We sell low-priced camping goods and need a folding pocket stove that burns solid fuel tablets.
It is for walkers and emergency kits, to heat one meal or one drink.

1. Volume is 200,000 a year. This is a cheap product: cost comes before finish.
2. Folded, it measures no more than 110 x 85 x 24 mm. Empty, it weighs no more than 100 g.
3. Folded, it carries at least four tablets, each 33 x 23 x 13 mm and 14 g, and stays shut in a pocket.
4. One tablet burns at a time and must not slide about. It should boil half a litre within 15 minutes. The flame needs some shelter from wind.
5. It carries a pot with a base of 120 mm or more, weighing up to 1.5 kg full, and also a cup with an 80 mm base, weighing up to 0.5 kg full.
6. It opens and folds by hand without tools or loose parts, and holds each position by itself.
7. It stands on firm ground outdoors. The underside of the fuel's seat stays at least 8 mm above the ground.
8. Metal near the flame may reach 350 °C. The stove is often put away damp.
9. The maker is a press shop for thin sheet. A press stroke there cannot leave an undercut, and thin pieces cannot be tumbled to remove burrs.

# The design

**What the stove has to carry**

A 1.5 kg pot weighs 15 N. I design for 20 N, because pots are set down roughly. For the cup I allow 0.75 kg. A third load comes from the user's hand: a careless 20 N pull on a part that is already fully open.

The folded length and the space under the pot compete. The flame needs height, but whatever gives that height must fold into 110 mm.

**Two doors that are lid, legs and pot support**

I hang a shallow tray between two doors. Shut, the doors are the lid and the end walls of a box that holds the fuel. Opened through 90 degrees, each door's short end swings under the tray as a leg, and its long end rises to carry the pot.

Doors hinged at the ends of the tray's floor would also carry a pot, but the tray would lie on the ground and need separate legs to gain its 8 mm. Loose plates that slot together fold flatter, but they hold no fuel and can be lost. I therefore put each pivot 33.5 mm from the middle and 15.5 mm above the ground. The foot's inner face is 15 mm from the axis and passes the tray's end corner, which is 14.1 mm from it.

**Teeth that buy height**

With straight upper edges, the shut doors would meet at the middle and the pot would stand only 48.7 mm above the ground. To reach 55 mm with straight edges, the pivots would have to move out until the box was about 111 mm long, over the limit.

So each door has two teeth and two notches. The teeth cross the middle by 6 mm and lie in the other door's notches with 0.6 mm clearance. They are placed unevenly across the door, so one shape turned by 180 degrees meshes with itself, and one set of tools makes both doors. The pot stands at 55 mm, 45 mm above the fuel's seat, and hot gas escapes between the teeth.

Upright, all four teeth support any base over about 107 mm. For a cup, the doors stop at 60 degrees from shut. The rows of teeth are then 52 mm apart, and a base over about 72 mm rests on all four.

**Clicks pressed into the sheet**

The doors must hold shut, slanted and upright. Tight rivets would give friction but no definite angle, and wear would loosen them. Separate springs add pieces. Instead, bumps on the tray's walls enter dimples in the door's flanges.

A bump is 0.45 mm high and the gap between wall and flange is 0.2 mm, so it enters by 0.25 mm. Between clicks, the two sheets spring apart by that amount. The flanges are bent 1 degree further than they sit, which presses the dimples onto the bumps' 25 degree cones.

Three dimples lie on a 10 mm radius round the pivot. The two nearest each other are 5.2 mm apart and 4 mm across; on a 7 mm radius they would run together. A fourth dimple, 27 mm from the pivot, helps to hold the box shut.

The cup loads the slanted click. Each door takes 3.7 N at its teeth, 11.8 mm inward of where its foot touches the ground: 3.7 x 11.8 = 44 N mm. Two bumps at 10 mm share this, about 2.2 N each.

**Where the doors stop**

Shut, a hook lip on the foot meets the underside of the tray's ends, which are raised 0.7 mm to make room for it. Upright, the panel meets two ears at the tray's end, each about 9 mm wide. They lie only 3.5 to 4 mm below the axis. A 20 N pull at the teeth, 39.5 mm above the axis, therefore puts 20 x 39.5 / 3.75 = 210 N on the ears. A longer lever would need an extra tab on the door or tray, which isn't in the model yet.

**A seat for the tablet, and its air**

A well 1.2 mm deep has a flat bottom of about 35 x 25 mm for the 33 x 23 mm tablet. Eight slots round it give 474 mm² of opening. A tablet that burns for 12 minutes uses 0.019 g/s and needs about nine times its mass in air, or 0.15 litres a second. Through the slots that is 0.3 m/s, which a small flame can draw.

Lips that rise 5.7 mm above the floor keep tablets from sliding out at the ends. Four pressed feet reach 0.3 mm below the well, so the shut box stands on them.

**Sheet and tools**

Tray and doors are 0.5 mm galvanised DX51D. Aluminium loses too much strength at 350 °C, and stainless steel costs more than a cheap stove can bear. In 0.6 mm sheet the stove would weigh over 100 g. Buying the strip zinc coated avoids plating.

At 200,000 stoves a year, press tools pay for themselves.

- **Tray:** blanked, pressed in one stroke, then trimmed and pierced, so that forming cannot distort the slots. The well's sides slope at 30 degrees, which limits the stretch to 1/cos 30° − 1 = 15%. The wall bumps would be undercuts in that stroke, so side punches strike them last.
- **Door:** a progressive die cuts and embosses it and bends the flanges. The hook faces the panel across 17.5 mm, so a multi-slide wraps foot and hook round a mandrel that draws out. Corner reliefs and a 0.5 mm gap keep foot and flanges apart.
- **Rivet:** headed from brass C260 wire and pierced. Its tail is rolled tight on the tray's wall, while the door turns on a 3.9 mm shoulder in a 4.0 mm hole. The shoulder leaves 0.25 mm under the head for the flange to spring.

The dies put burrs inside the bends, since tumbling is ruled out. Coil and brass wire are bought; there are no bought components.

**Putting it together**

1. Lay the tray in a fixture, walls upward.
2. Slide the first door on from the end, upright, with its flanges springing over the bumps.
3. Push two rivets in from outside and roll their tails inside the tray.
4. Fit the second door in the same way, turned by 180 degrees.
5. Try every click, the meshing of the teeth and the stance on a flat plate.

**Check against the brief**

- **Maker's limits:** met by the tooling above. **Volume:** not shown; press and riveting times for 400,000 doors and 800,000 rivets a year must be worked out. **Cost:** not costed; tools, strip and labour must be priced before release.
- **Folded size:** met, 98 x 76.5 x 20.9 mm over rivet heads and beads.
- **Mass:** met, 88 g.
- **Fuel carried:** met. Six tablets lie in one layer, 66 x 69 mm, under a lid 17.7 mm above the floor.
- **Staying shut, holding each position, working by hand:** to be tested. I estimate 6 to 11 N at the teeth to leave a click.
- **Tablet held in place:** met by the well, 1.2 mm deep with about 1 mm of play round the tablet.
- **Boiling:** to be tested. A tablet holds about 420 kJ and half a litre at 10 °C needs about 190 kJ, so 45% must reach the water.
- **Wind:** met on two sides only; the other two stay open.
- **Pot:** met for base and load. Even 10 N on one tooth, about 7 x 0.5 mm at its top, gives 3 MPa. A flat panel 75 mm wide and 55 mm tall, cold, would buckle only near π² x 210,000 x 0.78 / 55² = 530 N. At 350 °C about three quarters of that is left, 400 N against 10 N per door.
- **Cup:** base met if the cup stands within about 4 mm of the centre; load to be tested, because the clicks carry it.
- **No tools or loose parts:** met.
- **Ground clearance:** met, 9.6 mm under the well upright and 9.4 mm slanted. **Standing:** met on level ground; a centred load falls between feet 73 mm wide that span at least 75 mm.
- **Heat and damp:** to be tested. Zinc will dull and may peel near the flame, and the bare cut edges can rust. Zinc stands only about 200 °C in long service, so if repeated burns and damp storage rust the sheet, the strip must change to an aluminium-silicon coating, or the buyer must be asked to allow rust.

Three weak spots remain. The clicks depend on the widths of tray and door. At ±0.15 mm on the tray and ±0.25 mm on the door, a bump in the loosest pair would enter its dimple by only 0.05 mm. I therefore hold the tray to ±0.08 mm and the door to ±0.12 mm, which leaves 0.25 − 0.20/2 = 0.15 mm and may cost tray and door a sizing stroke each. That click is still fainter than the rest, and on the slant it could give way under a cup of boiling water. Before release, pairs at this limit must hold the 0.75 kg cup, nudged from the side, after the cycle test. The strip has no spring temper, so first samples need a cycle test. And a pull of about 20 N past the open stop may begin to dent the panel at the ears. This stays open: the panel's bending under 210 N must be worked out, and the tab added if it yields.

design.py (build123d, millimetres) builds the pieces and their assembly, and ends with product, the parts list, where each made piece names the folder of its shop programs. Its other words: bodies: what moves as one, the first standing still; joins: how the copies of a body hold; joints: a tree, each at 0 in the pose drawn; holds_by: the pair that keeps a setting, or hand, or load; lifted: off the floor for this move; flexible: thin and springy; stops: copies that meet at the end of a range; order: each copy with the way it comes from, and how far; show: about six seconds of the product at work; set: formed after fitting; bends: pressed aside as the other moves; carries: the load of its use; yearly: how many are made in a year; spec: the ratings, loads, sizes and flows of such a product; tolerances: datums, sizes and fits that matter, by piece.

FILE: design.py
from math import cos, radians, sin

from build123d import *

LENGTH, WIDTH, HEIGHT = 95, 75, 55  # over the panels, the flanges and the teeth
T = 0.5  # sheet thickness
STEEL = "galvanised steel DX51D"  # soft forming strip, bought zinc coated
BEND_R = T  # inside radius of the door's bends
BEND = BEND_R + T
BLEND = T / 2  # at the top and the root of each emboss
SIDE_GAP = 0.2  # between door flange and tray wall

# Pivots and detents. An emboss is given by its flat top and its height; its sides slope at 45 degrees unless stated.
PIVOT_X, PIVOT_Z = 33.5, 15.5
PIVOT_IN = LENGTH / 2 - PIVOT_X  # from the panel's outer face
DOOR_HOLE, TRAY_HOLE = 4, 3.2  # the door turns on the rivet's shoulder, and the rivet's tail is fast in the tray
SLANT, UPRIGHT = 60, 90  # a door's angle from shut, for a cup and for a pot
INDEX_R, LATCH_R = 10, 27  # from the pivot
DIMPLE = dict(d=3, h=0.5)
BUMP = dict(d=3.1, h=0.45, slope=25)  # stands 0.25 deep in a dimple, and its cone presses on the dimple's rim
TOE_IN = 1  # degrees that a flange is bent further than it sits: it presses the dimples onto the bumps
DIMPLES = [(PIVOT_IN - INDEX_R * sin(radians(a)), PIVOT_Z - INDEX_R * cos(radians(a))) for a in (0, SLANT, UPRIGHT)]
DIMPLES += [(PIVOT_IN, PIVOT_Z + LATCH_R)]
BUMPS = [side * x for side in (-1, 1) for x in (PIVOT_X + INDEX_R, PIVOT_X - LATCH_R)]

# Tray: floor, steps, walls and lips are pressed in one
FLOOR_Z = 10.8  # underside above the ground
TRAY_L, TRAY_W = LENGTH - 2 * T, WIDTH - 2 * (T + SIDE_GAP)  # the tray's four ears stop the open panels
WALL_H, WALL_R = 8.4, 2
WALL_LEAN = 0.7  # above the ears, the ends lean back, clear of the turning panel
FORM_R = 3 * T  # outside radius at the walls and lips
SOFT_R = 4 * T  # blends of the steps, the well and the feet
RUN_OUT = 10  # by which the press tools' shape runs on past the rim
HOLE_Z = PIVOT_Z - FLOOR_Z  # pivot holes and bumps in the walls
SLOPE = 30  # sides of the well and the feet, from the level
WELL_L, WELL_W, WELL_R, WELL_H = 40.5, 30.5, 4, 1.2  # at the rim
STUD_D, STUD_H, STUD_PITCH = 6.5, 1.5, (66, 55)  # feet of the shut box, lower than the well
SLOT_W = 4.2
LONG_SLOT, LONG_PITCH = 17, (21, 37.4)
SHORT_SLOT, SHORT_PITCH = 13, (47.4, 17.2)
STEP_H, STEP_SLOPE = 0.7, 18  # raised ends: the hooks shut against their underside
STEP_X, STEP_W, STEP_R = 37.5, 65.5, 4  # the wide part, over the hook
EAR_X, EAR_R = 43, 1  # the narrow part, which runs into the wall
NOTCH_X, NOTCH_W, NOTCH_R = 41.2, 7, 0.8
LIP_X, LIP_W, LIP_H = 44.5, 41, 6.2
EDGE_R = 0.4  # corners of the teeth, lips and ears

MESH_GAP = 0.6  # between the two shut doors
SHOULDER = PIVOT_Z + PIVOT_X - MESH_GAP / 2
NOTCH_Z = 2 * SHOULDER - HEIGHT
INNER, MIDDLE, OUTER = 12.4, 23, 33.4  # the flanks of teeth and notches, from the centre line
STEEP, TAPER = 0.4, 1.7  # half the run of the short and the long flanks
FLANGE_W, FLANGE_Z, FLANGE_R = 18.5, 0.3, 2.5
BEAD, BEAD_Y, BEAD_Z = dict(l=13, w=2.4, h=0.7), (-28.5, 17.5), 47
RIB, RIB_AT = dict(l=8.5, w=2.2, h=0.6), (6, 37)
PANEL_W = WIDTH - 2 * BEND  # flat between the flanges' bends; the foot is as long
FOOT_W = PIVOT_IN + HOLE_Z - STEP_H + T
HEM_H, HEM_R = 3.2, 1  # low ends of the hook, which shut under the tray's ears
HOOK_L = 61
HOOK_H, HOOK_R = 7.5, 3

# Hollow shoulder rivet, as set: the wall is clinched between its shoulder and its rolled tail
BRASS = "brass C260"
BORE = 2.4
HEAD_D, HEAD_H, HEAD_R = 6, 0.5, 0.4
ROLL_D, ROLL_H, ROLL_R = 4.8, 0.5, 0.4
JOURNAL = DOOR_HOLE - 0.1  # the shoulder's diameter
END_PLAY = 0.25  # under the head: room for the flange to spring over a bump
JOURNAL_L = SIDE_GAP + T + END_PLAY


def top_edge():
    """Corners (y, z, radius) of the door's two teeth and notches; turned round, the edge meshes with itself."""
    gap, corners = MESH_GAP / 2, []
    for rise, fall, back in ((-OUTER, -MIDDLE, -INNER), (INNER, MIDDLE, OUTER)):
        corners += [(rise - STEEP + gap, SHOULDER), (rise + STEEP + gap, HEIGHT), (fall - TAPER - gap, HEIGHT),
                    (fall + TAPER - gap, NOTCH_Z), (back - STEEP + gap, NOTCH_Z), (back + STEEP + gap, SHOULDER)]
    return [(y, z, EDGE_R) for y, z in corners]


def hook_edge():
    """Corners (y, z, radius) of the hook that stands on the door's foot."""
    half = [(HOOK_L / 2, HOOK_H, HOOK_R), (HOOK_L / 2, HEM_H, EDGE_R), (PANEL_W / 2, HEM_H, HEM_R)]
    return [(-y, z, r) for y, z, r in half[::-1]] + half


def both_sides(half):
    """The corners mirrored about the first axis, and back through the corners themselves."""
    return [(u, -v, *radius) for u, v, *radius in half] + half[::-1]


def outline(*corners):
    """A face through corners (u, v), or (u, v, radius) where they are rounded."""
    with BuildSketch() as face:
        Polygon(*[corner[:2] for corner in corners], align=None)
        for u, v, radius in (corner for corner in corners if len(corner) == 3):
            fillet(face.vertices().sort_by_distance((u, v, 0))[0], radius)
    return face.sketch


def bent(*points):
    """The section of the sheet along a bent middle line."""
    with BuildSketch() as section:
        with BuildLine():
            FilletPolyline(*points, radius=BEND_R + T / 2)
        trace(line_width=T)
    return section.sketch


def emboss(piece, places, h, d=None, l=None, w=None, slope=45):
    """Raises a dimple or a bead at each place, and hollows it from behind."""
    with BuildPart(mode=Mode.PRIVATE) as form:
        with BuildSketch(Plane.XY.offset(h)):
            if d:
                Circle(d / 2)
            else:
                SlotOverall(l, w)
        extrude(amount=-h - T / 2, taper=slope - 90)
        fillet(form.edges().group_by(Axis.Z)[-1], BLEND)
    for depth, mode in ((0, Mode.ADD), (-T, Mode.SUBTRACT)):
        with Locations(*places), Locations((0, 0, depth)):
            add(form.part, mode=mode)
        fillet(piece.edges(Select.NEW), BLEND)


def tray_forms():
    """The shapes that the tray is pressed to, as solids: all above its underside, and all above its upper face."""
    with BuildPart() as form:
        Box(TRAY_L + 2 * RUN_OUT, TRAY_W, WALL_H + RUN_OUT, align=(Align.CENTER, Align.CENTER, Align.MIN))
        with BuildSketch(), PolarLocations(0, 2):  # steps
            add(outline(*both_sides([(STEP_X, STEP_W / 2, STEP_R), (EAR_X, STEP_W / 2, EAR_R), (EAR_X, WIDTH), (LENGTH, WIDTH)])))
        extrude(amount=STEP_H, taper=90 - STEP_SLOPE, mode=Mode.SUBTRACT)
        with BuildSketch():  # well
            RectangleRounded(WELL_L, WELL_W, WELL_R)
        extrude(amount=-WELL_H, taper=90 - SLOPE)
        with BuildSketch(), GridLocations(*STUD_PITCH, 2, 2):  # feet
            Circle(STUD_D / 2)
        extrude(amount=-STUD_H, taper=90 - SLOPE)
        level = form.edges().filter_by(Plane.XY).filter_by_position(Axis.Y, T - TRAY_W / 2, TRAY_W / 2 - T)
        fillet(level.filter_by_position(Axis.X, -TRAY_L / 2, TRAY_L / 2), SOFT_R)  # blends
        fillet(form.faces().filter_by(Axis.Y).edges().filter_by_position(Axis.Z, -T, STEP_H + T), FORM_R)  # walls
        with PolarLocations(LIP_X, 2):  # lips
            Box(LIP_X, LIP_W + NOTCH_W, HEIGHT, align=(Align.MIN, Align.CENTER, Align.CENTER), mode=Mode.SUBTRACT)
        fillet(form.edges(Select.NEW).filter_by(Axis.Y).group_by(Axis.Z)[0], FORM_R)
    return form.part, offset(form.part, -T, kind=Kind.INTERSECTION)


def pressed_tray():
    """The tray, trimmed and pierced, before its bumps are struck."""
    lower, upper = tray_forms()
    with BuildPart() as tray:
        add(lower)
        add(upper, mode=Mode.SUBTRACT)
        with BuildSketch(Plane.XZ):  # walls' edges
            end = [(TRAY_L / 2, -2 * STUD_H), (TRAY_L / 2, STEP_H + T), (TRAY_L / 2 - WALL_LEAN, WALL_H, WALL_R)]
            add(outline(*end, *[(-x, *rest) for x, *rest in end[::-1]]))
        extrude(amount=WIDTH / 2, both=True, mode=Mode.INTERSECT)
        with BuildSketch():  # notches and ears
            ear = LIP_W / 2 + NOTCH_W
            end = both_sides([(TRAY_L / 2, WIDTH / 2), (TRAY_L / 2, ear, EDGE_R), (NOTCH_X, ear, NOTCH_R),
                              (NOTCH_X, LIP_W / 2, NOTCH_R), (TRAY_L / 2, LIP_W / 2)])
            add(outline(*end, *[(-x, -y, *r) for x, y, *r in end]))
        extrude(amount=WALL_H, both=True, mode=Mode.INTERSECT)
        with Locations((0, 0, LIP_H)):  # lips' edges
            Box(TRAY_L, LIP_W + NOTCH_W, WALL_H, align=(Align.CENTER, Align.CENTER, Align.MIN), mode=Mode.SUBTRACT)
        fillet(tray.edges(Select.NEW).filter_by(Axis.X), EDGE_R)
        with BuildSketch():  # air slots
            with GridLocations(*LONG_PITCH, 2, 2):
                SlotOverall(LONG_SLOT, SLOT_W)
            with GridLocations(*SHORT_PITCH, 2, 2):
                SlotOverall(SHORT_SLOT, SLOT_W, rotation=90)
        extrude(amount=2 * T, both=True, mode=Mode.SUBTRACT)
        with Locations(Plane.XZ), Locations((-PIVOT_X, HOLE_Z), (PIVOT_X, HOLE_Z)):
            Hole(TRAY_HOLE / 2, WIDTH)
    return tray.part


def make_tray():
    """Origin: the middle of the floor's underside."""
    pressed = pressed_tray()
    with BuildPart() as tray:
        add(pressed)
        emboss(tray, [Plane((x, s * TRAY_W / 2, HOLE_Z), z_dir=(0, s, 0)) for x in BUMPS for s in (-1, 1)], **BUMP)
    return tray.part


def make_door():
    """Upright. Origin: on the ground, under the middle of the panel's outer face."""
    side, mid = (WIDTH - T) / 2, T / 2
    with BuildPart() as door:
        with BuildSketch(Plane.XY.offset(FLANGE_Z)):  # panel and flanges
            add(bent((-FLANGE_W, -side), (-mid, -side), (-mid, side), (-FLANGE_W, side)))
        extrude(amount=HEIGHT - FLANGE_Z)
        with BuildSketch(Plane.YZ):  # teeth
            add(outline((-WIDTH / 2, 0), (WIDTH / 2, 0), (WIDTH / 2, SHOULDER), *top_edge()[::-1], (-WIDTH / 2, SHOULDER)))
        extrude(amount=-FLANGE_W, mode=Mode.INTERSECT)
        fillet(door.edges().filter_by(Axis.Y).group_by(Axis.X)[0], FLANGE_R)
        Box(2 * BEND, WIDTH, 2 * BEND, mode=Mode.SUBTRACT)  # corner reliefs
        with BuildSketch(Plane.XZ):  # foot
            add(bent((-mid, BEND + T), (-mid, mid), (mid - FOOT_W, mid), (mid - FOOT_W, HEM_H - HEM_R)))
        extrude(amount=PANEL_W / 2, both=True)
        with BuildSketch(Plane.YZ.offset(-FOOT_W)):  # hook
            add(outline((-PANEL_W / 2, BEND), (PANEL_W / 2, BEND), *hook_edge()[::-1]))
        extrude(amount=T)
        emboss(door, [Plane((0, y, BEAD_Z), (0, 0, 1), (1, 0, 0)) for y in BEAD_Y], **BEAD)
        for spots, size in ((DIMPLES, DIMPLE), ([RIB_AT], RIB)):
            emboss(door, [Plane((-x, s * WIDTH / 2, z), (0, 0, 1), (0, s, 0)) for x, z in spots for s in (-1, 1)], **size)
        with Locations(Plane.XZ), Locations((-PIVOT_IN, PIVOT_Z)):
            Hole(DOOR_HOLE / 2)
    return door.part


def make_rivet():
    """Origin: the face of the shoulder, which lies on the tray's wall; the rolled tail lies toward -z."""
    top, bottom = JOURNAL_L + HEAD_H, -T - ROLL_H
    with BuildPart() as rivet:
        with BuildSketch(Plane.XZ):
            add(outline((BORE / 2, bottom, ROLL_R), (ROLL_D / 2, bottom, ROLL_R), (ROLL_D / 2, -T), (TRAY_HOLE / 2, -T),
                        (TRAY_HOLE / 2, 0), (JOURNAL / 2, 0), (JOURNAL / 2, JOURNAL_L), (HEAD_D / 2, JOURNAL_L),
                        (HEAD_D / 2, top, HEAD_R), (BORE / 2, top, HEAD_R)))
        revolve(axis=Axis.Z)
    return rivet.part


if __name__ == "__main__":
    tray, door, rivet = make_tray(), make_door(), make_rivet()
    assembly = Compound(children=[
        Pos(0, 0, FLOOR_Z) * tray,  # Tray-1
        *[Rot(Z=turn) * Pos(LENGTH / 2, 0, 0) * door for turn in (0, 180)],  # Door
        *[Pos(x, s * TRAY_W / 2, PIVOT_Z) * Rot(X=-90 * s) * rivet for x in (PIVOT_X, -PIVOT_X) for s in (-1, 1)],  # Rivet
    ])

DOORS = (("right", "Door-1", 1), ("left", "Door-2", -1))
product = {
    "name": "Folding pocket stove",
    "yearly": 200000,
    "pieces": {  # of the flexible pieces, only the walls and the flanges spring
        "Tray": {"folder": "tray", "material": STEEL, "finish": "zinc steel", "flexible": True},
        "Door": {"folder": "door", "material": STEEL, "finish": "zinc steel", "flexible": True},
        "Rivet": {"folder": "rivet", "material": BRASS, "finish": "brass", "set": True},
    },
    "bodies": {"tray": ["Tray-1"], **{f"{name} door": [copy] for name, copy, _ in DOORS}},
    "joins": [[f"Rivet-{n}", "Tray-1", "stake"] for n in (1, 2, 3, 4)],
    # 0 is upright and the far end is shut; the bumps hold a door at both ends and at the slant
    "joints": [{"name": name, "type": "hinge", "on": "tray", "moves": f"{name} door", "at": [s * PIVOT_X, 0, PIVOT_Z],
                "axis": [0, -s, 0], "range": [0, UPRIGHT], "holds_by": [copy, "Tray-1"], "lifted": True} for name, copy, s in DOORS],
    "stops": [{"joint": name, "at": at, "between": [copy, "Tray-1"]} for name, copy, _ in DOORS for at in (0, UPRIGHT)],
    # between two clicks, wall and flange spring apart over a bump
    "bends": [pair for _, copy, _ in DOORS for pair in (["Tray-1", copy], [copy, "Tray-1"])],
    "order": [{"put": ["Tray-1"]},
              {"put": ["Door-1"], "from": [1, 0, 0], "travel": 25},
              {"put": ["Rivet-1"], "from": [0, -1, 0], "travel": 8},
              {"put": ["Rivet-2"], "from": [0, 1, 0], "travel": 8},
              {"put": ["Door-2"], "from": [-1, 0, 0], "travel": 25},
              {"put": ["Rivet-3"], "from": [0, -1, 0], "travel": 8},
              {"put": ["Rivet-4"], "from": [0, 1, 0], "travel": 8}],
    "show": [{"move": {"right": UPRIGHT - angle, "left": UPRIGHT - angle}, "seconds": seconds}
             for angle, seconds in ((SLANT, 1), (0, 1.5), (0, 0.5), (SLANT, 1.5), (SLANT, 0.5), (UPRIGHT, 1))],
    "carries": [{"on": ["Door-1", "Door-2"], "newtons": 20}],  # a 2 kg pot on the teeth; slanted, a 0.75 kg cup only
    # the two widths set how hard the detents press, and the ears' ends where the doors stop
    "tolerances": {
        "Tray": {"datums": [[PIVOT_X, 0, 0], [0, -TRAY_W / 2, HOLE_Z]],
                 "features": [{"at": [0, TRAY_W / 2, HOLE_Z], "place": 0.08},
                              *[{"at": [s * TRAY_L / 2, STEP_W / 2, STEP_H + T / 2], "place": 0.1} for s in (-1, 1)]]},
        "Door": {"datums": [[-T, 0, PIVOT_Z], [-2 * BEND, T - WIDTH / 2, SHOULDER / 2]],
                 "features": [{"at": [-2 * BEND, WIDTH / 2 - T, SHOULDER / 2], "place": 0.12}]}},
    "spec": {"size": [LENGTH, WIDTH, HEIGHT], "grams": 88, "use": "outdoor",
             "hot": {"Tray-1": 350, "Door-1": 300, "Door-2": 300},  # at the well and the teeth; pivots and feet stay cooler
             "flows": [{"of": "air", "bore": 4, "in": [LONG_PITCH[0] / 2, LONG_PITCH[1] / 2, FLOOR_Z - 2],
                        "out": [LONG_PITCH[0] / 2, LONG_PITCH[1] / 2, FLOOR_Z + 2]}]},
}
